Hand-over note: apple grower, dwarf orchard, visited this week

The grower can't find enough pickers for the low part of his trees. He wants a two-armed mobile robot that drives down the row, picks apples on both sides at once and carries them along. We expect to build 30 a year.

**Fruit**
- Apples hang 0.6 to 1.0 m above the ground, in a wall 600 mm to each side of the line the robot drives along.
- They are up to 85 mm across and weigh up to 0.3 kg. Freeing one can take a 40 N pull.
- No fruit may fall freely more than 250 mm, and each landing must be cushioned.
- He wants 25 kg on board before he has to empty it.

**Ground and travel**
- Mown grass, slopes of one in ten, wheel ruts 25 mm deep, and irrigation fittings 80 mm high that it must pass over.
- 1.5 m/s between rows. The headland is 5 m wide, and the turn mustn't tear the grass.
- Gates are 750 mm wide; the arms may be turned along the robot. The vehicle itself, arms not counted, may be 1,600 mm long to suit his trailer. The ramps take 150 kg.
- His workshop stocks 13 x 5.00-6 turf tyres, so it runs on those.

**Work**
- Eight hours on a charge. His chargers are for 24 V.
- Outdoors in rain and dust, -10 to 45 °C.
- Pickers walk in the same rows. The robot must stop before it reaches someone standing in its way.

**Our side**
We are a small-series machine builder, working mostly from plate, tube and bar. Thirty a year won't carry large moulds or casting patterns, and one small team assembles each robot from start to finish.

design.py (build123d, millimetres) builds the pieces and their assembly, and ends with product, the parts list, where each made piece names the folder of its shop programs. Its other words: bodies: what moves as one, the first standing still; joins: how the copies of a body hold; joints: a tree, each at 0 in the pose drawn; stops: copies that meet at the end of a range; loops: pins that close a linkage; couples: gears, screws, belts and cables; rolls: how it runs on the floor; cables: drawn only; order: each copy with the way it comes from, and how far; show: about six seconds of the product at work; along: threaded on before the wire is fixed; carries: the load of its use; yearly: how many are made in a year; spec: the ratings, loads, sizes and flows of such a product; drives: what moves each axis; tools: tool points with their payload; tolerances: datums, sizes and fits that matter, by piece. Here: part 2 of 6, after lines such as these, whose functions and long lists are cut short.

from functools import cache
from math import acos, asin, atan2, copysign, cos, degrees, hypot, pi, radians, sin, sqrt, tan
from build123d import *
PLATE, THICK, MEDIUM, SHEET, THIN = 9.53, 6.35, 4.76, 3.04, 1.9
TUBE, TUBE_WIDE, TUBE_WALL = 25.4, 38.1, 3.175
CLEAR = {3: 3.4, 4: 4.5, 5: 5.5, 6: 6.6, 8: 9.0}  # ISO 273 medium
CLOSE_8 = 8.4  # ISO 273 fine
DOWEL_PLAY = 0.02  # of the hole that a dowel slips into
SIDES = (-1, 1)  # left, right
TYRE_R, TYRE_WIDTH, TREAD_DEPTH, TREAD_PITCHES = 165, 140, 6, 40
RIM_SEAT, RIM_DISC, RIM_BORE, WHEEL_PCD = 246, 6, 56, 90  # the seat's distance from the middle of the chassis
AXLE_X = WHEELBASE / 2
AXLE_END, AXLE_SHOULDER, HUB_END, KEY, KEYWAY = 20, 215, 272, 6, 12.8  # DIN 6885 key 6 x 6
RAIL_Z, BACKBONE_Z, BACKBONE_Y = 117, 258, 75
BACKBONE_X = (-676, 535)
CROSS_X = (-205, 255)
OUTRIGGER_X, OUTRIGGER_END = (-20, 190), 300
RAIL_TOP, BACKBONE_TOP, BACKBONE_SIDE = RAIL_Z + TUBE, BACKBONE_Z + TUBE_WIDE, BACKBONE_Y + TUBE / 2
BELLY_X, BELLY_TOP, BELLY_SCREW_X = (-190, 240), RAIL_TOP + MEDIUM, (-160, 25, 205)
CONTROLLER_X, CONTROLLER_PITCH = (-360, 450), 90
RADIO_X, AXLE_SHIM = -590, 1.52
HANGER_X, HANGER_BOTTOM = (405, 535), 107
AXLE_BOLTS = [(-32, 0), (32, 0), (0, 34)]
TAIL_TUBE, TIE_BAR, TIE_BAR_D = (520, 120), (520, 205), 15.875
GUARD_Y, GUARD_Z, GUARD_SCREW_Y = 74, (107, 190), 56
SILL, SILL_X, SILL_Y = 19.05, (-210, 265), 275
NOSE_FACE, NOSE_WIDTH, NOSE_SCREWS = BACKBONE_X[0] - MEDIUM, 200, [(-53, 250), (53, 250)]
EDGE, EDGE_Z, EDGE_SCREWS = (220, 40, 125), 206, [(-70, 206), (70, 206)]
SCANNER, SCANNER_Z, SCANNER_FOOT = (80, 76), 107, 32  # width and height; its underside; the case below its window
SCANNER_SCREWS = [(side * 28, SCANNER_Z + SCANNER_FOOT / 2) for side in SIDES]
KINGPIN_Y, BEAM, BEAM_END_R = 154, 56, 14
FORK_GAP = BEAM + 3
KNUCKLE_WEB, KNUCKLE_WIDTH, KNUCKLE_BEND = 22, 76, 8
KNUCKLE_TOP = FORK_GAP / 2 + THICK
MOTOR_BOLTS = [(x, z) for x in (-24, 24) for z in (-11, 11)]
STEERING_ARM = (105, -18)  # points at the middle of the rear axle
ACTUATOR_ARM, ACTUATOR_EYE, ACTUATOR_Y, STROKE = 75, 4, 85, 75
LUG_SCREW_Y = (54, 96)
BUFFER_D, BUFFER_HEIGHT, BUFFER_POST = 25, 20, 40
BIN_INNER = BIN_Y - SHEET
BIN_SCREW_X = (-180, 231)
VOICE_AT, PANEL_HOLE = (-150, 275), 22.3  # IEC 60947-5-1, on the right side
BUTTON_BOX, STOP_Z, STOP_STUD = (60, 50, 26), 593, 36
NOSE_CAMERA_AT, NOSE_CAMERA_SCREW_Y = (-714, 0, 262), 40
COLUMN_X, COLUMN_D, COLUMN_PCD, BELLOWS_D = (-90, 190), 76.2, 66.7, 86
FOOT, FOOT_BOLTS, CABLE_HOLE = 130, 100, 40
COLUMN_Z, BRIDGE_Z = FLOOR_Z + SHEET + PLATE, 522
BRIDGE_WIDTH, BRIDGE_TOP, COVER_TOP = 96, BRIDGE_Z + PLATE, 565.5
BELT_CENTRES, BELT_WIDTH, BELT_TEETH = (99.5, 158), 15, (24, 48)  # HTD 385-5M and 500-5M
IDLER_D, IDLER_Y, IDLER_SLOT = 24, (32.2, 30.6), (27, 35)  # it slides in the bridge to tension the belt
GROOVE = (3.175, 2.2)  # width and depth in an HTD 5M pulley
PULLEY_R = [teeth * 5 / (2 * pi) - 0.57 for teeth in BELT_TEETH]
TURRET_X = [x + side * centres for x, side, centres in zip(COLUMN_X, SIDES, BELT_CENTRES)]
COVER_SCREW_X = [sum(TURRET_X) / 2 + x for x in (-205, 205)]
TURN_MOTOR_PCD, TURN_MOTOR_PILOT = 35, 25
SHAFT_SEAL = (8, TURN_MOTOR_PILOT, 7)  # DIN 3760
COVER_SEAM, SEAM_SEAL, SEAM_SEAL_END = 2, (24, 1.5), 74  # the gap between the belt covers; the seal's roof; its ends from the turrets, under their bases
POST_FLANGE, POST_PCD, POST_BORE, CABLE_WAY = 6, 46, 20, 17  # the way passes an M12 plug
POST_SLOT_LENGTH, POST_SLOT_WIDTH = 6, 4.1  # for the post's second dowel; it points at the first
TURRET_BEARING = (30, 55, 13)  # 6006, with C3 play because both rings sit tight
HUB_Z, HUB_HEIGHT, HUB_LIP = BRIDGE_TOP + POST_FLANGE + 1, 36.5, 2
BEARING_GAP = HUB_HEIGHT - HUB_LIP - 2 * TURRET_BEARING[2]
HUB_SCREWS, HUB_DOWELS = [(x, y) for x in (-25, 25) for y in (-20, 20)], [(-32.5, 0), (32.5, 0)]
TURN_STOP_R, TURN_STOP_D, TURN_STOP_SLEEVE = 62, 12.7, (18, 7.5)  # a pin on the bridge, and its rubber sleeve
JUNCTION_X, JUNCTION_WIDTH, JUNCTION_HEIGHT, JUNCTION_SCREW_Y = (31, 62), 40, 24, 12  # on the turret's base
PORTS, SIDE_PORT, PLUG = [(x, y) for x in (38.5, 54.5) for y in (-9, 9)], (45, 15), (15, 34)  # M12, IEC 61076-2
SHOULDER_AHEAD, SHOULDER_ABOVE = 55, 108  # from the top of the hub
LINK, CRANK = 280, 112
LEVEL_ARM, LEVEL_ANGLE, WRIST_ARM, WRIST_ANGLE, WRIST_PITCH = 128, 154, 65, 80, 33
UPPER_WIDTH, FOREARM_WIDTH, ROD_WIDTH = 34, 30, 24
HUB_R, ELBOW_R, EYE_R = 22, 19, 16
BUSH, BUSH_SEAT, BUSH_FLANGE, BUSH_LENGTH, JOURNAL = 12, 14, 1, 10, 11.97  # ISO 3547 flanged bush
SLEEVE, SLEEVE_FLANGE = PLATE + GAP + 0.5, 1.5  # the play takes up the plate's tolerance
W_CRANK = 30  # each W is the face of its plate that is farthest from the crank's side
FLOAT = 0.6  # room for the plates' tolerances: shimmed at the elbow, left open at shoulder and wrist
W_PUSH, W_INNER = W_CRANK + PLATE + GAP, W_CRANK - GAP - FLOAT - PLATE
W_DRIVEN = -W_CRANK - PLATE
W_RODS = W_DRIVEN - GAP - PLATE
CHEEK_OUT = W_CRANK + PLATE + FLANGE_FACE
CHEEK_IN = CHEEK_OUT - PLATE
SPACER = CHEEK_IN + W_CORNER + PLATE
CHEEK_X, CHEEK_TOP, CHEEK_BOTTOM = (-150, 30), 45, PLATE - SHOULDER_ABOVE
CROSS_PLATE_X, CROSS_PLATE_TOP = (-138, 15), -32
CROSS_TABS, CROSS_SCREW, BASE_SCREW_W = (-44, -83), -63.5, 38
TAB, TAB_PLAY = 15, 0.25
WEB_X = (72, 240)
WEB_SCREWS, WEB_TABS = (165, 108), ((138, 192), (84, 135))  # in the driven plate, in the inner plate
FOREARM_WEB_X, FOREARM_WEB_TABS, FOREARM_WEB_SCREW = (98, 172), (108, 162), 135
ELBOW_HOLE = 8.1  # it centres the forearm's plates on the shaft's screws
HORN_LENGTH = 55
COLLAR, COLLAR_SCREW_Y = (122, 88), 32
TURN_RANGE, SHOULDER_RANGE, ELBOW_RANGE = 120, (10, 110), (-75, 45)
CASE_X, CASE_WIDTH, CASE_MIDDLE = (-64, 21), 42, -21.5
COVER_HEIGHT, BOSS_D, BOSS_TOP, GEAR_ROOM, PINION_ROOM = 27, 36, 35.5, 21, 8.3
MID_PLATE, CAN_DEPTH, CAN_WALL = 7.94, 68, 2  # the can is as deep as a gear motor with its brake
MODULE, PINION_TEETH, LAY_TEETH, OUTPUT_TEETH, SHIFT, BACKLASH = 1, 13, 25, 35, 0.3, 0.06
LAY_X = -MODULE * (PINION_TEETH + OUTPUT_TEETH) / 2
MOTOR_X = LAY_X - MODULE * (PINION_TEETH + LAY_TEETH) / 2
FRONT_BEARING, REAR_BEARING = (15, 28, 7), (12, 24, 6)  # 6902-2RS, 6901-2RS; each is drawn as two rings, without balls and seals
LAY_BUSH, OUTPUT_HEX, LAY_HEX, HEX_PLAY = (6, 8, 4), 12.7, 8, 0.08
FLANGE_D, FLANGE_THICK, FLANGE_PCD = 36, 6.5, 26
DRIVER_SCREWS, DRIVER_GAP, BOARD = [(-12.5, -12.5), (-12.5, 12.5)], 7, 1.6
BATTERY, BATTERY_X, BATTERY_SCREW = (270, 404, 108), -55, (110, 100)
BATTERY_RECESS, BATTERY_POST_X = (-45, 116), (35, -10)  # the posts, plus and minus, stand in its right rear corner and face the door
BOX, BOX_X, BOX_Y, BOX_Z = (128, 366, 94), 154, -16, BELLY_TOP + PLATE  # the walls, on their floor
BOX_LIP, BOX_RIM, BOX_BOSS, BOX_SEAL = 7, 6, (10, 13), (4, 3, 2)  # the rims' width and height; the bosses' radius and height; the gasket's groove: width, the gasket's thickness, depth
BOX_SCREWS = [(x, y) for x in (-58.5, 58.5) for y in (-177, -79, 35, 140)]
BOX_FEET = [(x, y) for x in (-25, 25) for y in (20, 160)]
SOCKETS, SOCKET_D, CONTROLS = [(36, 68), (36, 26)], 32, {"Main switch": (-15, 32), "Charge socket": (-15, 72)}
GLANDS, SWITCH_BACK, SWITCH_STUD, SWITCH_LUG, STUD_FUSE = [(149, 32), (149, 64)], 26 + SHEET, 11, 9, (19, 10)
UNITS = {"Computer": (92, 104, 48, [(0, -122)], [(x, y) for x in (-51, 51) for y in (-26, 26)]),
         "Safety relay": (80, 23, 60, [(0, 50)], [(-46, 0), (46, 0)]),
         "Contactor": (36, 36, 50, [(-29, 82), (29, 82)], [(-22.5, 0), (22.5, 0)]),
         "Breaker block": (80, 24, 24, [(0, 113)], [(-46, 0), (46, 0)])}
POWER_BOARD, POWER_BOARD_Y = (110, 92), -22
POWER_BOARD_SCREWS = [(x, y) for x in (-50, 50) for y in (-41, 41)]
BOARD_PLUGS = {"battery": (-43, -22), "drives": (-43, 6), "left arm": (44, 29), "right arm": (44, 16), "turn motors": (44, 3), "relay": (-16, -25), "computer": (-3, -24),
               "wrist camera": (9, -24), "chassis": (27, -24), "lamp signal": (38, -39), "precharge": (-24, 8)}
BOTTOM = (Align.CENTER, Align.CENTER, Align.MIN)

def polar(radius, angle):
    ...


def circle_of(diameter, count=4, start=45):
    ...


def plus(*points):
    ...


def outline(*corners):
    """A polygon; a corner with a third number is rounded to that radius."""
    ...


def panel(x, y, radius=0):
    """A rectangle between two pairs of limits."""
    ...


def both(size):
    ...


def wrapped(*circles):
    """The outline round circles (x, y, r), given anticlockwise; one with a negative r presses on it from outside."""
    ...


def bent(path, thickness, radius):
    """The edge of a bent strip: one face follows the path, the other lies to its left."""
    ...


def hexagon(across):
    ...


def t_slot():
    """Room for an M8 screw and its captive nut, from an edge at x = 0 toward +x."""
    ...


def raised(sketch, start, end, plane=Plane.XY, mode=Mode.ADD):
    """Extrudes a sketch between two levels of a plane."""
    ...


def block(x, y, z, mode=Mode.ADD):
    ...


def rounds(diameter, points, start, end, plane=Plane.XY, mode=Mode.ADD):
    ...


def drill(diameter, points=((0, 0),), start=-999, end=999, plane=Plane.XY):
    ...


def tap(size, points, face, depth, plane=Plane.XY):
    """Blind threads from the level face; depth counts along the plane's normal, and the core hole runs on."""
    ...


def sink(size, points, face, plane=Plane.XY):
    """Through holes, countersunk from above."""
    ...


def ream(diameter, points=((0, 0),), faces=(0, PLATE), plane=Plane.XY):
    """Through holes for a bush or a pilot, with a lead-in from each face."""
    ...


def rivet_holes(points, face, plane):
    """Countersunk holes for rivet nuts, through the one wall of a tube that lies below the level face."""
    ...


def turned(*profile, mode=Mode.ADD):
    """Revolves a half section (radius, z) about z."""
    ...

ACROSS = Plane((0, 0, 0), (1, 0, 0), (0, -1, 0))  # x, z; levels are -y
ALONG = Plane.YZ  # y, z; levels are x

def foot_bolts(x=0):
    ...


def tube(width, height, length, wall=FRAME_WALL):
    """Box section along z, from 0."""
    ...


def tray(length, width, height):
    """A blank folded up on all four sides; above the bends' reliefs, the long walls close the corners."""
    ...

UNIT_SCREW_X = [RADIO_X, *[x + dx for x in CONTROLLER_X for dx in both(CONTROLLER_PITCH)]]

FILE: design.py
def make_backbone():
    """Along z from its front end; its y is up."""
    with BuildPart() as rail:
        tube(TUBE, TUBE_WIDE, BACKBONE_X[1] - BACKBONE_X[0])
        rivet_holes([(0, x - BACKBONE_X[0]) for x in UNIT_SCREW_X], TUBE_WIDE / 2, Plane((0, 0, 0), (-1, 0, 0), (0, 1, 0)))
    return rail.part


def square_tube(length, nuts=()):
    """Along z; nuts: (wall's plane, place along it)."""
    with BuildPart() as piece:
        tube(TUBE, TUBE, length)
        for plane, z in nuts:
            rivet_holes([(0, z)], TUBE / 2, plane)
    return piece.part


LOWER_RAIL_X = (CROSS_X[0] + TUBE / 2, CROSS_X[1] - TUBE / 2)


def lower_rail(outer_wall):
    above = [(Plane((0, 0, 0), (-1, 0, 0), (0, 1, 0)), x - LOWER_RAIL_X[0]) for x in BELLY_SCREW_X]
    beside = [(outer_wall, x - LOWER_RAIL_X[0]) for x in BIN_SCREW_X]
    return square_tube(LOWER_RAIL_X[1] - LOWER_RAIL_X[0], above + beside)


def make_left_lower_rail():
    return lower_rail(Plane((0, 0, 0), (0, -1, 0), (-1, 0, 0)))


def make_right_lower_rail():
    return lower_rail(ALONG)


def make_cross_tube():
    return square_tube(2 * BIN_INNER)


def make_upright():
    return square_tube(BACKBONE_Z - RAIL_TOP)


def make_tail_tube():
    return square_tube(2 * BACKBONE_SIDE, [(ACROSS, BACKBONE_SIDE + side * GUARD_SCREW_Y) for side in SIDES])


def make_outrigger():
    with BuildPart() as outrigger:
        tube(TUBE, TUBE, OUTRIGGER_END - BIN_INNER)
        drill(CLEAR[6], [(0, SILL_Y - BIN_INNER)], plane=ACROSS)
    return outrigger.part


def make_sill_rail():
    with BuildPart() as sill:
        raised(panel(both(SILL), both(PLATE)), 0, SILL_X[1] - SILL_X[0])
        sink(6, [(0, x - SILL_X[0]) for x in OUTRIGGER_X], PLATE / 2, ACROSS)
    return sill.part


def make_column_seat():
    with BuildPart() as seat:
        raised(panel(both(FOOT), both(2 * BACKBONE_SIDE - 16), 6), 0, PLATE)
        drill(8, foot_bolts())
        drill(CABLE_HOLE)
    return seat.part


def make_front_hanger():
    """The origin is the rocker pin; its tongue stands between the backbones and is welded to their sides too."""
    top, tongue, inner = BACKBONE_Z - TYRE_R, BACKBONE_TOP - TYRE_R - 3, BACKBONE_Y - TUBE / 2 - 0.3
    half = [(18, -22, 12), (BACKBONE_SIDE - 4, top - 14, 8), (BACKBONE_SIDE - 4, top), (inner, top), (inner, tongue)]
    with BuildPart() as hanger:
        raised(outline(*half, *[(-x, *rest) for x, *rest in half[::-1]]) - panel(both(96), (top + 5, top + 27), 10), 0, THICK)
        ream(BUSH, faces=(0, THICK))
    return hanger.part


NOSE_LEADS = [(-15, NOSE_CAMERA_AT[2]), (0, EDGE_Z), (0, SCANNER_SCREWS[0][1])]  # the camera's, the safety edge's and the scanner's


def make_nose_plate():
    """It closes the backbones, and carries the bonnet, the safety edge and, on its tongue, the scanner."""
    chin = EDGE_Z - EDGE[1] / 2 - 3
    half = [(SCANNER[0] / 2, SCANNER_Z, 6), (SCANNER[0] / 2, chin, 10), (NOSE_WIDTH / 2, chin, 6), (NOSE_WIDTH / 2, BACKBONE_TOP, 6)]
    with BuildPart() as plate:
        raised(outline(*half, *[(-y, *rest) for y, *rest in half[::-1]]), 0, MEDIUM)
        drill(CLEAR[6], NOSE_SCREWS + EDGE_SCREWS + SCANNER_SCREWS)
        drill(PLUG[0] + 1, NOSE_LEADS)
    return plate.part


def make_rear_hanger():
    with BuildPart() as hanger:
        with BuildSketch():
            add(panel(HANGER_X, (HANGER_BOTTOM, BACKBONE_TOP - 8), 6))
            with Locations((AXLE_X, TYRE_R - 50)):
                SlotCenterToCenter(100, 39, rotation=90, mode=Mode.SUBTRACT)
        extrude(amount=PLATE)
        drill(8, [plus((AXLE_X, TYRE_R), bolt) for bolt in AXLE_BOLTS])
        drill(CLEAR[8], [TIE_BAR])
    return hanger.part


def make_axle_shim():
    """Its thickness is chosen to suit the welded frame; it drops in over the axle's tube."""
    with BuildPart() as shim:
        raised(outline((-43, -11, 4), (-20, -11), (-20, 20, 19.9), (20, 20, 19.9), (20, -11), (43, -11, 4), (43, 8, 8), (10, 56, 4), (-10, 56, 4), (-43, 8, 8)), 0, AXLE_SHIM)
        drill(CLEAR[8], AXLE_BOLTS)
    return shim.part


def make_tie_bar():
    length, radius = 2 * BACKBONE_SIDE - 1.6, TIE_BAR_D / 2  # a washer, chosen to suit, fills the gap
    with BuildPart() as bar:
        turned((0, 0), (radius - 0.5, 0), (radius, 0.5), (radius, length - 0.5), (radius - 0.5, length), (0, length))
        tap(8, [(0, 0)], 0, 17)
        tap(8, [(0, 0)], length, -17)
    return bar.part


def make_rear_guard():
    with BuildPart() as guard:
        raised(outline((-GUARD_Y, GUARD_Z[1], 5), (-GUARD_Y, GUARD_Z[0], 10), (GUARD_Y, GUARD_Z[0], 10), (GUARD_Y, GUARD_Z[1], 5)), 0, SHEET)
        drill(CLEAR[6], [(side * GUARD_SCREW_Y, TAIL_TUBE[1]) for side in SIDES])
    return guard.part


def battery_screws():
    return [(BATTERY_X + i * BATTERY_SCREW[0], j * BATTERY_SCREW[1]) for i in SIDES for j in SIDES]


def belly_screws(side):
    return [(x, side * (BIN_INNER - TUBE / 2)) for x in BELLY_SCREW_X]


def make_belly_plate():
    """It lies on the lower rails; battery and control box slide in on it, and it spreads the box's heat."""
    with BuildPart() as plate:
        with BuildSketch():
            add(panel(BELLY_X, both(2 * BIN_INNER - 1), 6))
            with Locations(*[(BATTERY_X + x, y) for x in (-70, 0, 70) for y in (-85, 85)]):
                SlotOverall(130, 30, rotation=90, mode=Mode.SUBTRACT)  # drains
        extrude(amount=MEDIUM)
        sink(6, [at for side in SIDES for at in belly_screws(side)], MEDIUM)
        drill(7, battery_screws())
        drill(CLEAR[4], [plus((BOX_X, BOX_Y), foot) for foot in BOX_FEET])
    return plate.part


def box_outline(inset=0.0):
    return panel(both(BOX[0] - 2 * inset), both(BOX[1] - 2 * inset), 5)


def box_mouth(outset=0.0):
    """The opening in each rim; it passes inside the screws, and so does the gasket round it."""
    with BuildSketch() as mouth:
        add(panel(both(BOX[0] - 2 * (BOX_LIP - outset)), both(BOX[1] - 2 * (BOX_LIP - outset)), 1 + outset))
        for x, y in BOX_SCREWS:
            radius, corner = BOX_BOSS[0] - outset, abs(y) > BOX[1] / 2 - BOX_BOSS[0]
            add(panel(sorted((x - copysign(radius, x), 2 * x)), (2 * y if corner else y - radius - 0.1, y + radius + 0.1), radius), mode=Mode.SUBTRACT)
    return mouth.sketch


BOX_VENT_Z, BOX_LAND = BOX[2] / 2, (BOX_LIP - BOX_SEAL[0]) / 2


def make_control_floor():
    """The box's heat sink. Every hole inside the gasket is blind."""
    with BuildPart() as floor:
        raised(box_outline(-3), -PLATE, 0)
        sink(4, [(x, -y) for x, y in BOX_SCREWS], PLATE, Plane((0, 0, 0), (1, 0, 0), (0, 0, -1)))
        tap(4, [plus(at, screw) for *_, places, screws in UNITS.values() for at in places for screw in screws], 0, -6)
        tap(3, [plus((0, POWER_BOARD_Y), screw) for screw in POWER_BOARD_SCREWS], 0, -6)
        tap(4, BOX_FEET, -PLATE, 6.3)
    return floor.part


def make_control_hood():
    """The box's walls, with a gasket to the floor and one to the lid; it breathes through a membrane."""
    (width, length, height), (groove, _, depth) = BOX, BOX_SEAL
    with BuildPart() as hood:
        raised(box_outline() - box_mouth(), 0, height)
        raised(box_outline(SHEET), BOX_BOSS[1], height - BOX_BOSS[1], mode=Mode.SUBTRACT)
        with BuildSketch(mode=Mode.PRIVATE) as between_bosses:
            add(box_outline(SHEET))
            with Locations(BOX_SCREWS):
                Rectangle(11, 11, mode=Mode.SUBTRACT)
        raised(between_bosses.sketch, BOX_RIM, height - BOX_RIM, mode=Mode.SUBTRACT)
        for face, into in ((0, 1), (height, -1)):
            raised(box_mouth(BOX_LAND + groove) - box_mouth(BOX_LAND), *sorted((face, face + into * depth)), mode=Mode.SUBTRACT)
            drill(5, BOX_SCREWS, face, face + into * 10)
        drill(16.2, GLANDS, -width / 2, SHEET - width / 2, ALONG)
        drill(SOCKET_D + 0.3, SOCKETS, -length / 2, SHEET - length / 2, ACROSS)
        drill(PANEL_HOLE, CONTROLS.values(), -length / 2, SHEET - length / 2, ACROSS)
        drill(3, [(x, BOX_VENT_Z) for x in (-16, -8, 0, 8, 16)], length / 2 - SHEET, length / 2, ACROSS)
    return hood.part


def make_control_lid():
    """It carries nothing, so it goes on once the box is wired."""
    with BuildPart() as lid:
        raised(box_outline(), 0, THIN)
        drill(CLEAR[4], BOX_SCREWS)
    return lid.part


def make_hood_gasket():
    groove, thickness, _ = BOX_SEAL
    with BuildPart() as gasket:
        raised(box_mouth(BOX_LAND + groove - 0.2) - box_mouth(BOX_LAND + 0.2), 0, thickness)
    return gasket.part


BEAM_SCREWS, BEAM_THREAD = [(x, 0) for x in (-BACKBONE_Y, BACKBONE_Y, *LUG_SCREW_Y)], 18


def beam_outline():
    half = [(22, -BEAM / 2, 20), (60, -BEAM_END_R, 20), (KINGPIN_Y + BEAM_END_R, -BEAM_END_R, BEAM_END_R), (KINGPIN_Y + BEAM_END_R, BEAM_END_R, BEAM_END_R), (60, BEAM_END_R, 20), (22, BEAM / 2, 20)]
    return outline(*half, *[(-x, -y, radius) for x, y, radius in half])


def make_axle_beam():
    """Its length lies along x; the rocker pin along y."""
    with BuildPart() as beam:
        raised(beam_outline(), *both(BEAM))
        ream(BUSH_SEAT, [(side * KINGPIN_Y, 0) for side in SIDES], both(BEAM))
        ream(BUSH_SEAT, faces=both(BEAM), plane=ACROSS)
        tap(8, BEAM_SCREWS, BEAM / 2, -BEAM_THREAD)
    return beam.part


def make_actuator_lug():
    with BuildPart() as lug:
        raised(outline((18, LUG_SCREW_Y[0] - 12, 8), (18, LUG_SCREW_Y[1] + 12, 8), (-20, LUG_SCREW_Y[1] + 12, 20), (-ACTUATOR_ARM - 13, ACTUATOR_Y + 12, 12), (-ACTUATOR_ARM - 13, ACTUATOR_Y - 14, 12), (-24, LUG_SCREW_Y[0] + 8, 8), (-14, LUG_SCREW_Y[0] - 12, 8)), 0, THICK)
        drill(CLOSE_8, [(0, y) for y in LUG_SCREW_Y])
        drill(20, [(0, BACKBONE_Y)])
        drill(8, [(-ACTUATOR_ARM, ACTUATOR_Y)])
    return lug.part


def knuckle(side):
    """A channel round the end of the beam; the origin is the middle of the kingpin. The left one has the actuator's arm."""
    half, flat = KNUCKLE_WIDTH / 2, KNUCKLE_WEB - KNUCKLE_BEND - 4
    hand = lambda corners: outline(*[(x, side * y, *rest) for x, y, *rest in corners][::side])
    arm_x, arm_y = STEERING_ARM
    lower = [(-half, 40), (-half, -20, 12), (40, -20, 20), (arm_x + 13, arm_y - 14, 12), (arm_x + 13, arm_y + 12, 12), (half + 6, -2, 5), (half, flat), (half, 40)]
    upper = [(-half, 40), (-half, -20, 12), (half, -20, 12), (half, 40)]
    if side < 0:
        upper[1:2] = [(-half, flat), (-ACTUATOR_ARM - 13, flat, 10), (-ACTUATOR_ARM - 13, -20, 12)]
    path = [(-40, -KNUCKLE_TOP), (KNUCKLE_WEB + THICK, -KNUCKLE_TOP), (KNUCKLE_WEB + THICK, KNUCKLE_TOP), (-40, KNUCKLE_TOP)]
    with BuildPart() as blank:
        raised(hand(lower), -KNUCKLE_TOP, 0)
        raised(hand(upper), 0, KNUCKLE_TOP)
    with BuildPart() as piece:
        raised(bent([(side * y, z) for y, z in path][::side], THICK, KNUCKLE_BEND), -130, 130, ALONG)
        add(blank.part, mode=Mode.INTERSECT)
        drill(BUSH)
        drill(8, [(arm_x, side * arm_y)], end=0)
        drill(CLOSE_8, MOTOR_BOLTS, plane=ACROSS)
        if side < 0:
            drill(8, [(-ACTUATOR_ARM, ACTUATOR_EYE)], start=0)
    return piece.part


def make_left_knuckle():
    return knuckle(-1)


def make_right_knuckle():
    return knuckle(1)


PIN_GRIP, KINGPIN_HEAD, KINGPIN_HEX = FORK_GAP + 2 * THICK, 7, 16
KINGPIN_RELIEF = (7.8, 0.2 - PIN_GRIP, -2.8 - PIN_GRIP)  # diameter, from, to


def relieved(diameter, start, end):
    return [(diameter / 2, start), (diameter / 2, end)]


def make_kingpin():
    """The head bears on z = 0; it is the rocker pin too."""
    radius = JOURNAL / 2
    with BuildPart() as pin:
        turned((0, KINGPIN_HEAD), (8.5, KINGPIN_HEAD), (9.5, KINGPIN_HEAD - 1), (9.5, 0), (radius, 0), (radius, 0.7 - PIN_GRIP), (radius - 0.5, KINGPIN_RELIEF[1]), *relieved(*KINGPIN_RELIEF),
               (5, KINGPIN_RELIEF[2]), (5, -15 - PIN_GRIP), (4, -16 - PIN_GRIP), (0, -16 - PIN_GRIP))
        raised(panel(both(30), both(30)) - hexagon(KINGPIN_HEX), 1, KINGPIN_HEAD, mode=Mode.SUBTRACT)
    return pin.part


def rod(length):
    with BuildPart() as piece:
        with BuildSketch():
            add(panel((0, length), both(ROD_WIDTH)))
            with Locations((0, 0), (length, 0)):
                Circle(EYE_R)
        extrude(amount=PLATE)
        ream(BUSH_SEAT, [(0, 0), (length, 0)])
    return piece.part


TIE_ROD_Y = KINGPIN_Y + STEERING_ARM[1]


def make_tie_rod():
    return rod(2 * TIE_ROD_Y)


def make_rear_hub():
    """Its z points outward, from the rim's seat."""
    inner, outer = AXLE_SHOULDER - RIM_SEAT, HUB_END - RIM_SEAT
    with BuildPart() as hub:
        turned((AXLE_END / 2 + 0.5, inner), (20, inner), (21, inner + 1), (21, -11), (54, -11), (54, 0), (RIM_BORE / 2 - 0.05, 0), (RIM_BORE / 2 - 0.05, outer - 3), (RIM_BORE / 2 - 3, outer), (AXLE_END / 2, outer), (AXLE_END / 2, inner + 0.5))
        block((0, KEYWAY), both(KEY), (inner, outer), Mode.SUBTRACT)
        drill(8, circle_of(WHEEL_PCD))
    return hub.part


# ---------------------------------------------------------------- bought units of the chassis

HANGER_OUT, AXLE_FLANGE = BACKBONE_SIDE + PLATE, 10
AXLE_SEAT = HANGER_OUT + AXLE_SHIM
TRACTION_MOTOR = (-98, 38)


def make_transaxle():
    """The origin is the middle of the axle; its z is the chassis's -y."""
    with BuildPart() as case:
        rounds(38, [(0, 0)], -178, 178)
        raised(wrapped((0, 0, 53), (*TRACTION_MOTOR, 47)), -72, -22)
        rounds(12, [polar(53, a) for a in (-100, -50, 50, 95)], -58, -36)
        rounds(90, [TRACTION_MOTOR], -22, 108)
        rounds(74, [TRACTION_MOTOR], 108, 150)  # brake and encoder
        for side in SIDES:
            raised(wrapped((-32, 0, 11), (0, -8, 16), (32, 0, 11), (0, 34, 11)), *sorted((side * AXLE_SEAT, side * (AXLE_SEAT + AXLE_FLANGE))))
            drill(CLOSE_8, AXLE_BOLTS, side * AXLE_SEAT, side * (AXLE_SEAT + AXLE_FLANGE))
            rounds(116, [(0, 0)], side * 176, side * 210)  # bearing housing and dirt shield
            rounds(16, [(38, -30), (12, -46)], side * 160, side * 176)
            drill(25.2, [(0, 0)], side * 20, side * 210)
        raised(wrapped((30, -10, 10), (48, -46, 12), (84, -16, 8)), -177, -171)  # freewheel lever
        rounds(14, [(48, -46), (84, -16)], -171, -160)
        rounds(7, [(84, -16)], -160, -112)  # its handle
        rounds(12, [(84, -16)], -112, -104)
    return case.part


def make_half_shaft():
    with BuildPart() as shaft:
        turned((0, 20.2), (12.5, 20.2), (12.5, AXLE_SHOULDER), (AXLE_END / 2 - 0.01, AXLE_SHOULDER), (AXLE_END / 2 - 0.01, HUB_END - 2), (8, HUB_END - 2), (8, HUB_END + 18), (0, HUB_END + 18))
        raised(Pos(0, AXLE_SHOULDER + 27) * panel(both(KEY), both(40), 2.99), AXLE_END / 2 - 3.5, 20, ALONG, Mode.SUBTRACT)
    return shaft.part


def make_axle_key():
    with BuildPart() as key:
        raised(Pos(0, AXLE_SHOULDER + 27) * panel(both(KEY), both(40), 2.99), AXLE_END / 2 - 3.5, AXLE_END / 2 + 2.5, ALONG)
    return key.part


MOTOR_FACE = KINGPIN_Y + KNUCKLE_WEB + THICK - RIM_SEAT


def make_hub_motor_stator():
    """Its z points outward, from the rim's seat."""
    with BuildPart() as stator:
        turned((0, MOTOR_FACE), (34, MOTOR_FACE), (34, MOTOR_FACE + 16), (52, MOTOR_FACE + 16), (52, -14.2), (0, -14.2))
        raised(wrapped((-58, 0, 6), (-34, 0, 5)), MOTOR_FACE + 6, MOTOR_FACE + 11)  # the brake's release lever and its handle
        rounds(10, [(-58, 0)], MOTOR_FACE - 20, MOTOR_FACE + 6)
        drill(8, MOTOR_BOLTS, MOTOR_FACE, MOTOR_FACE + 15)
    return stator.part


def make_hub_motor_rotor():
    with BuildPart() as rotor:
        turned((52.1, MOTOR_FACE + 14), (64, MOTOR_FACE + 14, 3), (64, 0, 4), (RIM_BORE / 2 - 0.05, 0), (RIM_BORE / 2 - 0.05, 16, 3), (17, 16), (17, 32, 9), (0, 32), (0, -14), (52.1, -14))
        drill(8, circle_of(WHEEL_PCD), -12, 0)
    return rotor.part


ACTUATOR_LENGTH = ACTUATOR_Y + KINGPIN_Y - ACTUATOR_EYE
PISTON = 70  # from the case's eye, at mid stroke


def make_actuator_case():
    """The origin is the underside of its eye; it reaches along +x."""
    axis = Plane((0, 0, PLATE / 2), (0, 1, 0), (1, 0, 0))
    with BuildPart() as case:
        raised(wrapped((0, 0, 12), (22, 0, 12)), 0, PLATE)
        raised(wrapped((0, 0, 16), (-36, 0, 20)), 22, 56, axis)
        rounds(28, [(0, 0)], 56, 165, axis)
        rounds(36, [(-36, 0)], 56, 135, axis)
        drill(BUSH_SEAT)
        drill(16.1, start=PISTON, end=166, plane=axis)
        drill(22, start=PISTON - STROKE / 2 - 4, end=PISTON + STROKE / 2 + 4, plane=axis)
    return case.part


def make_actuator_rod():
    axis = Plane((0, 0, PLATE / 2), (0, 1, 0), (1, 0, 0))
    lift = KNUCKLE_TOP - BEAM / 2 - THICK
    with BuildPart() as ram:
        rounds(21.8, [(0, 0)], PISTON - 4, PISTON + 4, axis)
        rounds(16, [(0, 0)], PISTON, ACTUATOR_LENGTH - 27, axis)
        raised(wrapped((ACTUATOR_LENGTH - 24, 0, 7), (ACTUATOR_LENGTH, 0, 12)), lift, lift + PLATE)
        drill(BUSH_SEAT, [(ACTUATOR_LENGTH, 0)])
    return ram.part


def make_axle_buffer():
    with BuildPart() as buffer:
        turned((0, -12), (4, -12), (4, 0), (BUFFER_D / 2, 0), (BUFFER_D / 2, BUFFER_HEIGHT, 3), (0, BUFFER_HEIGHT))
    return buffer.part


def make_buffer_post():
    with BuildPart() as post:
        raised(hexagon(13), 0, BUFFER_POST)
        rounds(8, [(0, 0)], -14, 0)
        drill(8, start=BUFFER_POST - 16, end=BUFFER_POST)
    return post.part


def cased(length, width, height, screws, size, ear=3.5):
    """A unit in a case, with an ear for each screw."""
    with BuildPart() as unit:
        raised(panel(both(length), both(width), 4), 0, height)
        for x, y in screws:
            block((0, x + size * (1 if x > 0 else -1) * 1.2), (y - 1.5 * size, y + 1.5 * size), (0, ear))
        drill(CLEAR[size], screws, 0, ear)
    return unit.part


BATTERY_FEET = [(x - BATTERY_X, y) for x, y in battery_screws()]


def make_battery():
    (length, width, height), (recess_x, recess_y) = BATTERY, BATTERY_RECESS
    with BuildPart() as battery:
        raised(panel(both(length), both(width), 6) - panel((recess_x - BATTERY_X, length), (recess_y, width), 6), 0, height)
        for x, (y, z) in zip(BATTERY_POST_X, GLANDS):
            rounds(18, [(x - BATTERY_X, PLATE + z)], -recess_y, -BOX_Y - y - 8, ACROSS)  # a post under its boot
        drill(6, BATTERY_FEET, 0, 10)
    return battery.part


def make_traction_controller():
    """Its x lies across the chassis."""
    return cased(136, 110, 42, [(side * BACKBONE_Y, y) for side in SIDES for y in both(CONTROLLER_PITCH)], 6, 5)


def make_radio_unit():
    """Its x lies across the chassis; its aerials are inside, under the nylon bonnet."""
    return cased(136, 50, 30, [(side * BACKBONE_Y, 0) for side in SIDES], 6, 5)


def make_safety_edge():
    """It stands out along -x, and gives 45 before anything rigid is met: the robot stops in 24 from its picking pace."""
    width, height, depth = EDGE
    with BuildPart() as edge:
        raised(outline((0, -height / 2), (0, height / 2), (-depth, height / 2, height / 2 - 1), (-depth, -height / 2, height / 2 - 1)), *both(width), ACROSS)
        drill(6, [(y, 0) for y, _ in EDGE_SCREWS], -13, 0, ALONG)
    return edge.part


def make_safety_scanner():
    """It looks along -x, from the foot of its back; its fan passes in front of both tyres."""
    width, height = SCANNER
    with BuildPart() as scanner:
        raised(panel((-width, 0), both(width), 6), 0, SCANNER_FOOT)
        with Locations((-width / 2, 0, SCANNER_FOOT)):
            Cone(28, 35, height - SCANNER_FOOT - 8, align=BOTTOM)
        rounds(74, [(-width / 2, 0)], height - 8, height)
        drill(6, [(y, z - SCANNER_Z) for y, z in SCANNER_SCREWS], -13, 0, ALONG)
    return scanner.part


def make_unit(name):
    length, width, height, _, screws = UNITS[name]
    return cased(length, width, height, screws, 4)


def make_panel_unit(head, height, depth=26):
    """A 22 mm panel device: the panel's face is z = 0."""
    with BuildPart() as unit:
        turned((0, -depth), (9.5, -depth), (9.5, -14), (11, -14), (11, 0), (14, 0), (14, 3), (9, 3), (9, height / 2), (head / 2, height / 2), (head / 2, height, height / 4), (0, height))
    return unit.part


def boxed_button(*profile):
    box = cased(*BUTTON_BOX, [(side * STOP_STUD, 0) for side in SIDES], 4)
    with BuildPart() as button:
        add(box)
        turned(*[(radius, BUTTON_BOX[2] + z, *rest) for radius, z, *rest in profile])
    return button.part


def make_stop_button():
    return boxed_button((0, 0), (11, 0), (11, 12), (20, 12), (20, 26, 7), (0, 26))


def make_release_button():
    """Its collar keeps twigs off it."""
    return boxed_button((0, 0), (15, 0), (15, 12), (12, 12), (12, 7), (0, 7))


SWITCH_STUDS, STUD_END = [(side * SWITCH_STUD, 0) for side in SIDES], SWITCH_BACK + SWITCH_LUG + STUD_FUSE[1] + 9

def make_main_switch():
    """It goes in from behind; the panel's face is z = 0."""
    with BuildPart() as switch:
        turned((0, -SWITCH_BACK), (22, -SWITCH_BACK, 2), (22, -SHEET), (11, -SHEET), (11, 9), (0, 9))
        block(both(20), both(6), (9, 21))  # key
        rounds(15, SWITCH_STUDS, -SWITCH_BACK - SWITCH_LUG, -SWITCH_BACK)  # the main cables' lugs with their nuts
        rounds(8, SWITCH_STUDS, -STUD_END, -SWITCH_BACK)
        block(both(2.8), both(22), (-STUD_END, -SWITCH_BACK))  # the barrier between the studs
    return switch.part


def make_stud_fuse():
    with BuildPart() as fuse:
        raised(panel(both(STUD_FUSE[0]), both(STUD_FUSE[0]), 2), 0, STUD_FUSE[1])
        drill(CLOSE_8)
    return fuse.part


def make_harness_socket():
    """The wall's face is z = 0."""
    radius = SOCKET_D / 2
    with BuildPart() as socket:
        turned((0, -9.5), (radius, -9.5), (radius, 0), (radius + 4, 0), (radius + 4, 3), (radius - 1, 3), (radius - 1, 13), (0, 13))
    return socket.part


def make_harness_plug():
    """Its threaded ring locks it on the socket; the harness leaves toward -y."""
    radius = SOCKET_D / 2
    with BuildPart() as plug:
        turned((radius - 1, 3), (radius + 3, 3), (radius + 3, 14), (radius, 14), (radius, 38, 6), (0, 38), (0, 14), (radius - 1, 14))
        rounds(18, [(0, 25)], 0, 24, ACROSS)
    return plug.part


def make_nose_camera():
    """It looks along -x, from its back."""
    with BuildPart() as camera:
        raised(panel(both(116), both(32), 12), -24, 0, ALONG)
        drill(16, [(y, 0) for y in both(76)], -24, -22, ALONG)
        drill(4, [(side * NOSE_CAMERA_SCREW_Y, 0) for side in SIDES], -11, 0, ALONG)
    return camera.part


def make_power_board():
    with BuildPart() as board:
        raised(panel(both(POWER_BOARD[0]), both(POWER_BOARD[1]), 3), 0, BOARD)
        drill(3.2, POWER_BOARD_SCREWS)
        drill(1.8, [plus(BOARD_PLUGS["drives"], (1.74, -4.24))])  # that plug's peg
    return board.part


# ---------------------------------------------------------------- columns and bridge

COLUMN_LENGTH = BRIDGE_Z - COLUMN_Z


def make_column():
    with BuildPart() as column:
        outer, inner = COLUMN_D / 2, COLUMN_D / 2 - PLATE
        turned((inner, 0), (outer - 0.5, 0), (outer, 0.5), (outer, COLUMN_LENGTH - 0.5), (outer - 0.5, COLUMN_LENGTH), (inner, COLUMN_LENGTH))
        tap(6, circle_of(COLUMN_PCD), 0, 13)
        tap(6, circle_of(COLUMN_PCD), COLUMN_LENGTH, -13)
    return column.part


def make_column_foot():
    with BuildPart() as foot:
        raised(panel(both(FOOT), both(FOOT), 12), 0, PLATE)
        drill(CLEAR[8], foot_bolts())
        drill(CABLE_HOLE)
        sink(6, circle_of(COLUMN_PCD), PLATE)
    return foot.part


def make_ribbed_cover():
    ribs, grip, bore = 16, COLUMN_D / 2, 74.6
    rise = (COLUMN_LENGTH - 1) / ribs
    waves = [corner for k in range(ribs) for corner in ((grip + 1.5, (k + 0.05) * rise), (BELLOWS_D / 2 + 2, (k + 0.5) * rise, 4), (grip + 1.5, (k + 0.95) * rise))]
    with BuildPart() as cover:
        turned((bore / 2, 0), (grip + 1.5, 0), *waves, (grip + 1.5, ribs * rise), (bore / 2, ribs * rise))
    return cover.part


BRIDGE_X = (TURRET_X[0] - TURN_STOP_R - 12, TURRET_X[1] + TURN_STOP_R + 12)
TURN_STOP_X = [x + side * TURN_STOP_R for side, x in zip(SIDES, TURRET_X)]
POST_DOWELS = POST_HOLE_AT, POST_SLOT_AT = circle_of(POST_PCD, 2, 90)


def make_bridge():
    with BuildPart() as bridge:
        with BuildSketch():
            add(panel(BRIDGE_X, both(BRIDGE_WIDTH), 6))
            for side, column, turret in zip(SIDES, COLUMN_X, TURRET_X):
                add(panel(sorted((column + side * 19, turret - side * 4)), both(CABLE_WAY), 8), mode=Mode.SUBTRACT)
                add(Pos((column + turret) / 2, side * sum(IDLER_SLOT) / 2) * panel(both(CLOSE_8), both(IDLER_SLOT[1] - IDLER_SLOT[0] + CLOSE_8), CLOSE_8 / 2), mode=Mode.SUBTRACT)
            add(panel((COLUMN_X[0] + 55, COLUMN_X[1] - 55), both(40), 19), mode=Mode.SUBTRACT)
        extrude(amount=PLATE)
        for column, turret in zip(COLUMN_X, TURRET_X):
            drill(TURN_MOTOR_PILOT, [(column, 0)])
            drill(POST_BORE, [(turret, 0)])
            sink(4, [plus((column, 0), at) for at in circle_of(TURN_MOTOR_PCD)], PLATE)
            sink(6, [plus((column, 0), at) for at in circle_of(COLUMN_PCD)], PLATE)
            drill(CLEAR[5], [plus((turret, 0), at) for at in circle_of(POST_PCD)])
            drill(4, [plus((turret, 0), at) for at in POST_DOWELS])
        drill(CLOSE_8, [(x, 0) for x in TURN_STOP_X])
        for side in SIDES:
            tap(4, [(x, PLATE / 2) for x in COVER_SCREW_X], side * BRIDGE_WIDTH / 2, -side * 9, ACROSS)
    return bridge.part


COVER_HEIGHT_BELTS = COVER_TOP - BRIDGE_Z


def make_belt_cover():
    """One of two halves, which come off sideways; upside down, about the middle of the bridge."""
    middle = sum(BRIDGE_X) / 2
    with BuildPart() as cover:
        tray(BRIDGE_X[1] - BRIDGE_X[0] + 2 * THIN + 1, BRIDGE_WIDTH + 2 * THIN, COVER_HEIGHT_BELTS + 1)
        block(both(999), (-COVER_SEAM / 2, 99), both(200), Mode.SUBTRACT)
        drill(2 * PULLEY_R[1] + 2, [(x - middle, 0) for x in TURRET_X])
        drill(TURN_STOP_D + 1.3, [(x - middle, 0) for x in TURN_STOP_X])
        drill(CLEAR[5], [(x - middle, COVER_HEIGHT_BELTS - PLATE / 2) for x in COVER_SCREW_X], plane=ACROSS)
    return cover.part


def seam_seal_profile():
    (width, height), stem = SEAM_SEAL, COVER_SEAM / 2 + 0.2
    half = [(stem, -THIN), (stem, 0), (width / 2, 0), (width / 2, height)]
    return [*half, *[(-x, y) for x, y in half[::-1]]]


def make_seam_seal():
    """A T along z: the two belt covers squeeze its stem, and its roof laps both."""
    with BuildPart() as seal:
        raised(outline(*seam_seal_profile()), 0, TURRET_X[1] - TURRET_X[0] - 2 * SEAM_SEAL_END)
    return seal.part


def make_shaft_seal():
    """It fills the bridge's bore over the turn motor, so that no water stands there."""
    bore, outside, width = SHAFT_SEAL
    with BuildPart() as seal:
        turned((bore / 2, 1), (bore / 2 + 2, 1), (bore / 2 + 3, width - 2), (outside / 2 - 2, width - 2), (outside / 2 - 2, 0), (outside / 2 - 0.4, 0), (outside / 2 + 0.1, 1),
               (outside / 2 + 0.1, width), (bore / 2 + 0.2, width), (bore / 2, 2))
    return seal.part


POST_SEAT = HUB_Z + HUB_LIP - BRIDGE_TOP
POST_NUT = HUB_Z + HUB_HEIGHT - BRIDGE_TOP
POST_RELIEF = (27.6, POST_NUT - 3, POST_NUT + 1)


def post_slot():
    with BuildSketch() as slot:
        with Locations(POST_SLOT_AT):
            SlotOverall(POST_SLOT_LENGTH, POST_SLOT_WIDTH, rotation=90)
    return slot.sketch


def make_turret_post():
    radius = TURRET_BEARING[0] / 2
    with BuildPart() as post:
        turned((POST_BORE / 2, 0), (29.5, 0), (30, 0.5), (30, POST_FLANGE), (18.5, POST_FLANGE), (18.5, POST_SEAT), (radius + 0.005, POST_SEAT), (radius + 0.005, POST_RELIEF[1] - 0.5), (radius - 0.3, POST_RELIEF[1]),
               *relieved(*POST_RELIEF), (radius, POST_RELIEF[2]), (radius, POST_NUT + 8), (radius - 1, POST_NUT + 9), (POST_BORE / 2 + 1, POST_NUT + 9), (POST_BORE / 2, POST_NUT + 8))
        drill(5, circle_of(POST_PCD), 0, POST_FLANGE)
        drill(4 + DOWEL_PLAY, [POST_HOLE_AT], 0, POST_FLANGE)
        raised(post_slot(), 0, POST_FLANGE, mode=Mode.SUBTRACT)
    return post.part


TURN_STOP_LENGTH = HUB_Z + HUB_HEIGHT - 1 - BRIDGE_TOP


def make_stop_pin():
    radius = TURN_STOP_D / 2
    with BuildPart() as pin:
        turned((0, 0), (radius - 0.3, 0), (radius, 0.3), (radius, TURN_STOP_LENGTH - 0.5), (radius - 0.5, TURN_STOP_LENGTH), (0, TURN_STOP_LENGTH))
        tap(8, [(0, 0)], 0, 18)
    return pin.part


def toothed(teeth, radius):
    """The rim of a 5M pulley."""
    with BuildSketch() as rim:
        Circle(radius)
        with PolarLocations(radius, teeth):
            SlotOverall(2 * GROOVE[1], GROOVE[0], mode=Mode.SUBTRACT)
    return rim.sketch


def make_turret_hub():
    seat, neck = TURRET_BEARING[1] / 2 - 0.01, PULLEY_R[1]  # N7
    with BuildPart() as hub:
        turned((seat - 3, 0), (neck, 0), (neck, HUB_HEIGHT - 0.5), (neck - 0.5, HUB_HEIGHT), (seat + 0.5, HUB_HEIGHT), (seat, HUB_HEIGHT - 0.5), (seat, HUB_LIP), (seat - 3, HUB_LIP))
        raised(panel(both(90), both(90)) - toothed(BELT_TEETH[1], neck), 0, BELT_WIDTH + 1.5, mode=Mode.SUBTRACT)
        tap(5, HUB_SCREWS, HUB_HEIGHT, -13)
        drill(4, HUB_DOWELS, HUB_HEIGHT - 9, HUB_HEIGHT)
    return hub.part


def ring(bore, outside, length):
    with BuildPart() as piece:
        rounds(outside, [(0, 0)], 0, length)
        drill(bore)
    return piece.part


def make_inner_spacer():
    return ring(30.1, 36, BEARING_GAP)


def make_outer_spacer():
    return ring(49, 54.9, BEARING_GAP)


TURN_MOTOR_LENGTH = 126


def make_turn_motor():
    with BuildPart() as motor:
        turned((0, -TURN_MOTOR_LENGTH), (16, -TURN_MOTOR_LENGTH, 2), (16, -96), (21, -96), (21, 0), (TURN_MOTOR_PILOT / 2 - 0.02, 0), (TURN_MOTOR_PILOT / 2 - 0.02, 2), (4.05, 2), (4.05, -12), (0, -12))
        drill(4, circle_of(TURN_MOTOR_PCD), -9, 0)
        rounds(12, [(0, 0)], -TURN_MOTOR_LENGTH - 8, -TURN_MOTOR_LENGTH)
    return motor.part


BELT_Z = HUB_Z + 0.5


def make_turn_motor_shaft():
    with BuildPart() as shaft:
        rounds(8, [(0, 0)], -11.9, BELT_Z + BELT_WIDTH + 8.5 - BRIDGE_Z)
        block((2.2, 5.2), both(3), [BELT_Z - BRIDGE_Z + z for z in (3, BELT_WIDTH + 8)])  # its key, DIN 6885 3 x 3 x 20
    return shaft.part


def make_motor_pulley():
    with BuildPart() as pulley:
        raised(toothed(BELT_TEETH[0], PULLEY_R[0]), -0.5, BELT_WIDTH + 0.5)
        rounds(43, [(0, 0)], -1.5, -0.5)
        rounds(43, [(0, 0)], BELT_WIDTH + 0.5, BELT_WIDTH + 1.5)
        rounds(22, [(0, 0)], BELT_WIDTH + 1.5, BELT_WIDTH + 8.5)
        drill(8)
        block((0, 5.4), both(3), both(99), Mode.SUBTRACT)
        drill(4, [(0, BELT_WIDTH + 5)], 0, 20, ALONG)
    return pulley.part


def make_belt(centres, idler_y):
    run = lambda out: wrapped((0, 0, PULLEY_R[0] + out), (centres, 0, PULLEY_R[1] + out), (centres / 2, idler_y, out - 1.7 - IDLER_D / 2))
    with BuildPart() as belt:
        raised(run(1.7) - run(0), 0, BELT_WIDTH)
    return belt.part


IDLER_SEAT = BELT_Z - 1 - BRIDGE_TOP
JUNCTION_SCREWS = [(sum(JUNCTION_X) / 2, side * JUNCTION_SCREW_Y) for side in SIDES]


def make_idler_stud():
    with BuildPart() as stud:
        turned((0, -23), (4, -23), (4, 0), (8, 0), (8, IDLER_SEAT - 0.1), (5, IDLER_SEAT - 0.1), (5, IDLER_SEAT + BELT_WIDTH + 2.1), (7, IDLER_SEAT + BELT_WIDTH + 2.1), (7, IDLER_SEAT + BELT_WIDTH + 4), (0, IDLER_SEAT + BELT_WIDTH + 4))
    return stud.part


def make_junction_box():
    """Its sockets: on top for supply, Ethernet, gripper and camera, at each side for a blue drive."""
    with BuildPart() as box:
        raised(panel(JUNCTION_X, both(JUNCTION_WIDTH), 3), 0, JUNCTION_HEIGHT)
        rounds(12, PORTS, JUNCTION_HEIGHT, JUNCTION_HEIGHT + 8)
        rounds(12, [SIDE_PORT], *both(JUNCTION_WIDTH + 16), ACROSS)
        drill(4, JUNCTION_SCREWS, 0, 8)
    return box.part


def make_plug():
    """It is screwed onto a socket that stands on z = 0."""
    diameter, length = PLUG
    with BuildPart() as plug:
        turned((6, 0), (diameter / 2, 0), (diameter / 2, 22), (4.5, length), (0, length), (0, 9), (6, 9))
    return plug.part


def make_post_grommet():
    bore, outside = CABLE_WAY / 2 - 0.5, POST_BORE / 2 + 0.2
    with BuildPart() as grommet:
        turned((bore, -6), (outside - 0.6, -6), (outside, -5), (outside, 0), (13, 0), (13, 2.5, 1), (bore, 2.5, 2))
    return grommet.part


# ---------------------------------------------------------------- turret and links

LEVEL_PIVOT, WRIST_PIVOT = polar(LEVEL_ARM, LEVEL_ANGLE), polar(WRIST_ARM, WRIST_ANGLE)
COLLAR_SCREWS = [(CASE_MIDDLE, side * COLLAR_SCREW_Y) for side in SIDES]
CHEEK_CABLE, CHEEK_LEAD = (-122, 8), (SIDE_PORT[0] - SHOULDER_AHEAD, CHEEK_BOTTOM + SIDE_PORT[1])
# Two screw heads under the base meet the stop pin's sleeve at the ends of the turn
TURN_LUG_ANGLE = 180 - TURN_RANGE - 2 * degrees(asin((TURN_STOP_SLEEVE[0] + 13) / (4 * TURN_STOP_R)))
TURN_LUGS = [polar(TURN_STOP_R, 90 + side * TURN_LUG_ANGLE) for side in SIDES]


def case_window(play):
    return panel((CASE_X[0] - play, CASE_X[1] + play), both(CASE_WIDTH + 2 * play), 1.5)


def mortise(x, y, upright=False):
    sizes = (TAB + TAB_PLAY, PLATE + TAB_PLAY)
    return Pos(x, y) * panel(*map(both, sizes[::-1] if upright else sizes))


def cheek(ear):
    (rear, front), top = CHEEK_X, CHEEK_TOP
    crown = [(LEVEL_PIVOT[0] + 70, top, 60), (LEVEL_PIVOT[0] - 2, LEVEL_PIVOT[1] + 24, 22), (rear, LEVEL_PIVOT[1] + 2, 22)] if ear else [(rear, top - 6, 24)]
    with BuildPart() as plate:
        with BuildSketch():
            add(outline((rear, CHEEK_BOTTOM, 3), (front, CHEEK_BOTTOM, 3), (front, -34, 12), (front + 14, -14, 30), (front + 10, top, 40), *crown))
            add(case_window(0.15 if ear else 0.6), mode=Mode.SUBTRACT)  # the elbow's drive floats until its stub has found the upper arm's bush
            add([mortise(x, y, True) for x in CROSS_PLATE_X for y in CROSS_TABS], mode=Mode.SUBTRACT)
            with Locations(CHEEK_CABLE):
                RectangleRounded(10, 30, 2, mode=Mode.SUBTRACT)
        extrude(amount=PLATE)
        drill(CLOSE_8, [(x, CROSS_SCREW) for x in CROSS_PLATE_X])
        drill(8, COLLAR_SCREWS + [LEVEL_PIVOT] * ear)
        drill(PLUG[0] + 1, [CHEEK_LEAD])
    return plate.part


def make_shoulder_cheek():
    return cheek(True)


def make_elbow_cheek():
    return cheek(False)


def make_cross_plate():
    with BuildPart() as plate:
        with BuildSketch():
            add(panel(both(2 * CHEEK_IN), (CHEEK_BOTTOM, CROSS_PLATE_TOP)))
            add([panel(both(2 * CHEEK_OUT - 1), (y - TAB / 2, y + TAB / 2), 2) for y in CROSS_TABS])
            add(panel(both(TAB), (CHEEK_BOTTOM - PLATE + 0.5, CHEEK_BOTTOM + 5), 2))
            add(panel(both(8), (-65, -51), 2), mode=Mode.SUBTRACT)
            for side in SIDES:
                add(Pos(side * CHEEK_IN, CROSS_SCREW) * Rot(0, 0, 90 + 90 * side) * t_slot(), mode=Mode.SUBTRACT)
                add(Pos(side * BASE_SCREW_W, CHEEK_BOTTOM) * Rot(0, 0, 90) * t_slot(), mode=Mode.SUBTRACT)
        extrude(amount=PLATE)
    return plate.part


def make_turret_base():
    """The origin is the turn axis."""
    with BuildPart() as plate:
        with BuildSketch():
            add(panel([x + SHOULDER_AHEAD for x in CHEEK_X], both(2 * CHEEK_OUT), 5))
            add([mortise(x + SHOULDER_AHEAD, 0, True) for x in CROSS_PLATE_X], mode=Mode.SUBTRACT)
            add([panel(both(52), sorted((side * 50, side * 68)), 8) for side in SIDES], mode=Mode.SUBTRACT)
            add(panel(both(10), (-42, 0), 4), mode=Mode.SUBTRACT)  # rain runs off the bearing by it
        extrude(amount=PLATE)
        drill(48.5)
        drill(CLEAR[5], HUB_SCREWS)
        drill(4 + DOWEL_PLAY, HUB_DOWELS)
        drill(CLEAR[4], JUNCTION_SCREWS)
        drill(8, TURN_LUGS)
        drill(CLOSE_8, [(x + SHOULDER_AHEAD, side * BASE_SCREW_W) for x in CROSS_PLATE_X for side in SIDES])
    return plate.part


def make_collar():
    with BuildPart() as collar:
        with BuildSketch():
            with Locations((CASE_MIDDLE, 0)):
                RectangleRounded(*COLLAR, COLLAR[1] / 2 - 3)
            add(case_window(0.25), mode=Mode.SUBTRACT)
            add(panel((0, CASE_X[1] + 9), both(12), 2), mode=Mode.SUBTRACT)  # it passes over the drive's lead and grommet
        extrude(amount=MID_PLATE)
        drill(CLEAR[8], COLLAR_SCREWS)
    return collar.part


def on_output():
    """The holes of a plate on a drive's output flange."""
    ream(BUSH)
    sink(5, circle_of(FLANGE_PCD), PLATE)


def upper_arm_plate(driven):
    tabs, screw = WEB_TABS[not driven], WEB_SCREWS[not driven]
    with BuildPart() as plate:
        with BuildSketch():
            add(panel((0, LINK), both(UPPER_WIDTH)))
            Circle(HUB_R)
            with Locations((LINK, 0)):
                Circle(ELBOW_R)
            add([mortise(x, 0) for x in tabs], mode=Mode.SUBTRACT)
        extrude(amount=PLATE)
        drill(CLOSE_8, [(screw, 0)])
        ream(BUSH_SEAT, [(LINK, 0)] if driven else [(0, 0), (LINK, 0)])
        if driven:
            on_output()
            drill(5, [(HORN_LENGTH - 6, 0)])
    return plate.part


def make_driven_upper_arm():
    return upper_arm_plate(True)


def make_inner_upper_arm():
    return upper_arm_plate(False)


def web_between(along, edges, tabs_at, screws):
    """Its y is the arm's w; each edge has two tabs and a screw."""
    with BuildPart() as web:
        with BuildSketch():
            add(panel(along, edges))
            for side, edge, tabs, screw in zip(SIDES, edges, tabs_at, screws):
                add([panel((x - TAB / 2, x + TAB / 2), sorted((edge - side * 5, edge + side * (PLATE - 0.2))), 2) for x in tabs])
                add(Pos(screw, edge) * Rot(0, 0, -90 * side) * t_slot(), mode=Mode.SUBTRACT)
        extrude(amount=PLATE)
    return web.part


def make_web():
    return web_between(WEB_X, (W_DRIVEN + PLATE, W_INNER), WEB_TABS, WEB_SCREWS)


def make_forearm_web():
    """It clocks the forearm's two plates, and carries the lever plate's torque across to the plain one."""
    return web_between(FOREARM_WEB_X, (W_RODS + PLATE, W_CRANK), [FOREARM_WEB_TABS] * 2, [FOREARM_WEB_SCREW] * 2)


def make_horn_plate():
    with BuildPart() as horn:
        raised(wrapped((0, 0, 15), (HORN_LENGTH - 6, 0, 8)), 0, PLATE)
        ream(BUSH)
        drill(CLEAR[5], [(HORN_LENGTH - 6, 0)])
    return horn.part


def make_crank():
    with BuildPart() as crank:
        raised(wrapped((0, 0, HUB_R + 2), (CRANK, 0, EYE_R)), 0, PLATE)
        on_output()
        drill(8, [(CRANK, 0)])
    return crank.part


def forearm(lever):
    with BuildPart() as plate:
        with BuildSketch():
            add(panel((0, LINK), both(FOREARM_WIDTH)))
            Circle(ELBOW_R)
            with Locations([(LINK, 0)] + [(-CRANK, 0)] * lever):
                Circle(EYE_R + 1)
            if lever:
                add(panel((-CRANK, 0), both(ROD_WIDTH + 2)))
            else:  # room for the wrist rod, which closes up to it as the forearm goes down
                add(panel(both(2 * ELBOW_R), (FOREARM_WIDTH / 2, ELBOW_R + 1)), mode=Mode.SUBTRACT)
                with Locations(plus((LINK, 0), polar(WRIST_ARM, WRIST_ANGLE - ELBOW_RANGE[0]))):
                    Circle(EYE_R + 1, mode=Mode.SUBTRACT)
            add([mortise(x, 0) for x in FOREARM_WEB_TABS], mode=Mode.SUBTRACT)
        extrude(amount=PLATE)
        drill(ELBOW_HOLE)
        drill(CLOSE_8, [(FOREARM_WEB_SCREW, 0)])
        ream(BUSH_SEAT, [(LINK, 0)])
        if lever:
            drill(8, [(-CRANK, 0)])
    return plate.part


def make_lever_forearm():
    return forearm(True)


def make_plain_forearm():
    return forearm(False)


def make_rod():
    return rod(LINK)


def make_corner_plate():
    eyes = [(0, 0), WRIST_PIVOT, LEVEL_PIVOT]
    with BuildPart() as plate:
        with BuildSketch():
            with BuildLine():
                RadiusArc(polar(ELBOW_R - 2, 10), plus(WRIST_PIVOT, polar(EYE_R - 2, -30)), 110)
                RadiusArc(plus(WRIST_PIVOT, polar(EYE_R - 2, 130)), plus(LEVEL_PIVOT, polar(EYE_R - 2, 60)), 190)
                RadiusArc(plus(LEVEL_PIVOT, polar(EYE_R - 2, 265)), polar(ELBOW_R - 2, 225), 220)
                Line(plus(WRIST_PIVOT, polar(EYE_R - 2, -30)), plus(WRIST_PIVOT, polar(EYE_R - 2, 130)))
                Line(plus(LEVEL_PIVOT, polar(EYE_R - 2, 60)), plus(LEVEL_PIVOT, polar(EYE_R - 2, 265)))
                Line(polar(ELBOW_R - 2, 225), polar(ELBOW_R - 2, 10))
            make_face()
            Circle(ELBOW_R)
            with Locations(eyes[1:]):
                Circle(EYE_R)
        extrude(amount=PLATE)
        ream(BUSH_SEAT)
        drill(8, eyes[1:])
    return plate.part


ELBOW_SHAFT = W_CRANK - W_RODS - PLATE


def make_elbow_shaft():
    """A journal only; its screws are drawn to 8 N m, which its ends and the plates bear."""
    radius = JOURNAL / 2
    with BuildPart() as shaft:
        turned((0, 0), (radius - 0.3, 0), (radius, 0.3), (radius, ELBOW_SHAFT - 0.3), (radius - 0.3, ELBOW_SHAFT), (0, ELBOW_SHAFT))
        tap(8, [(0, 0)], 0, 18)
        tap(8, [(0, 0)], ELBOW_SHAFT, -18)
    return shaft.part


def sleeve(length):
    """Its foot is on z = 0; the bush runs on it."""
    radius, top = JOURNAL / 2, length + SLEEVE_FLANGE
    with BuildPart() as piece:
        turned((4.1, 0), (radius - 0.3, 0), (radius, 0.3), (radius, length), (9.4, length), (9.4, top - 0.5), (8.9, top), (4.1, top))
    return piece.part


def make_pivot_sleeve():
    return sleeve(SLEEVE)


def make_long_sleeve():
    return sleeve(SLEEVE + 2 * FLOAT)


def make_rod_spacer():
    return ring(8.2, 20, SPACER)


# ---------------------------------------------------------------- blue drive

def case_outline():
    return panel(CASE_X, both(CASE_WIDTH), 2)


def gear_room(deep=False):
    """Over the motor's pinion it is shallow, and holds a bush for the pinion's outer end."""
    return wrapped((0, 0, MODULE * OUTPUT_TEETH / 2 + 1.5), (LAY_X, 0, 10) if deep else (MOTOR_X, 0, 11))


def motor_room(more=0.0):
    wall = CAN_WALL - more
    return panel((CASE_X[0] + wall, CASE_X[1] - wall), both(CASE_WIDTH - 2 * wall), 17 + more)


def gasket_room():
    """It leaves a land at each corner, on which the can is screwed tight."""
    (x0, x1), y, cut = (CASE_X[0] - 4, CASE_X[1] + 4), CASE_WIDTH / 2 + 4, 19
    return outline(*[(*corner, 10) for corner in ((x0 + cut, -y), (x1 - cut, -y), (x1, cut - y), (x1, y - cut), (x1 - cut, y), (x0 + cut, y), (x0, y - cut), (x0, cut - y))])


def mounting_flange():
    with BuildSketch() as flange:
        add(panel((CASE_X[0] - 9, CASE_X[1] + 9), both(CASE_WIDTH), 10))
        add(panel((CASE_MIDDLE - 11, CASE_MIDDLE + 11), both(2 * COLLAR_SCREW_Y + 18), 9))
        fillet([corner for corner in flange.vertices() if abs(abs(corner.Y) - CASE_WIDTH / 2) < 0.01 and abs(corner.X - CASE_MIDDLE) < 12], 6)
    return flange.sketch


FRONT_SEAT, BUSH_ROOM = COVER_HEIGHT + FRONT_BEARING[2], LAY_BUSH[2] + 0.5
COVER_BUSHES = [(LAY_X, GEAR_ROOM), (MOTOR_X, PINION_ROOM)]
REAR_SEAT = REAR_BEARING[2] + 0.2  # so that the case can't preload the bearings
FRONT_BORE, REAR_BORE = FRONT_BEARING[1] - 0.01, REAR_BEARING[1] - 0.01  # M7
SHAFT_WAY, HOLDER_WAY, DOWEL_HOLE, DOWEL_SLIP, CASE_SINK, CAN_THREAD = 24, 20, 8, 3.02, 3.2, 10
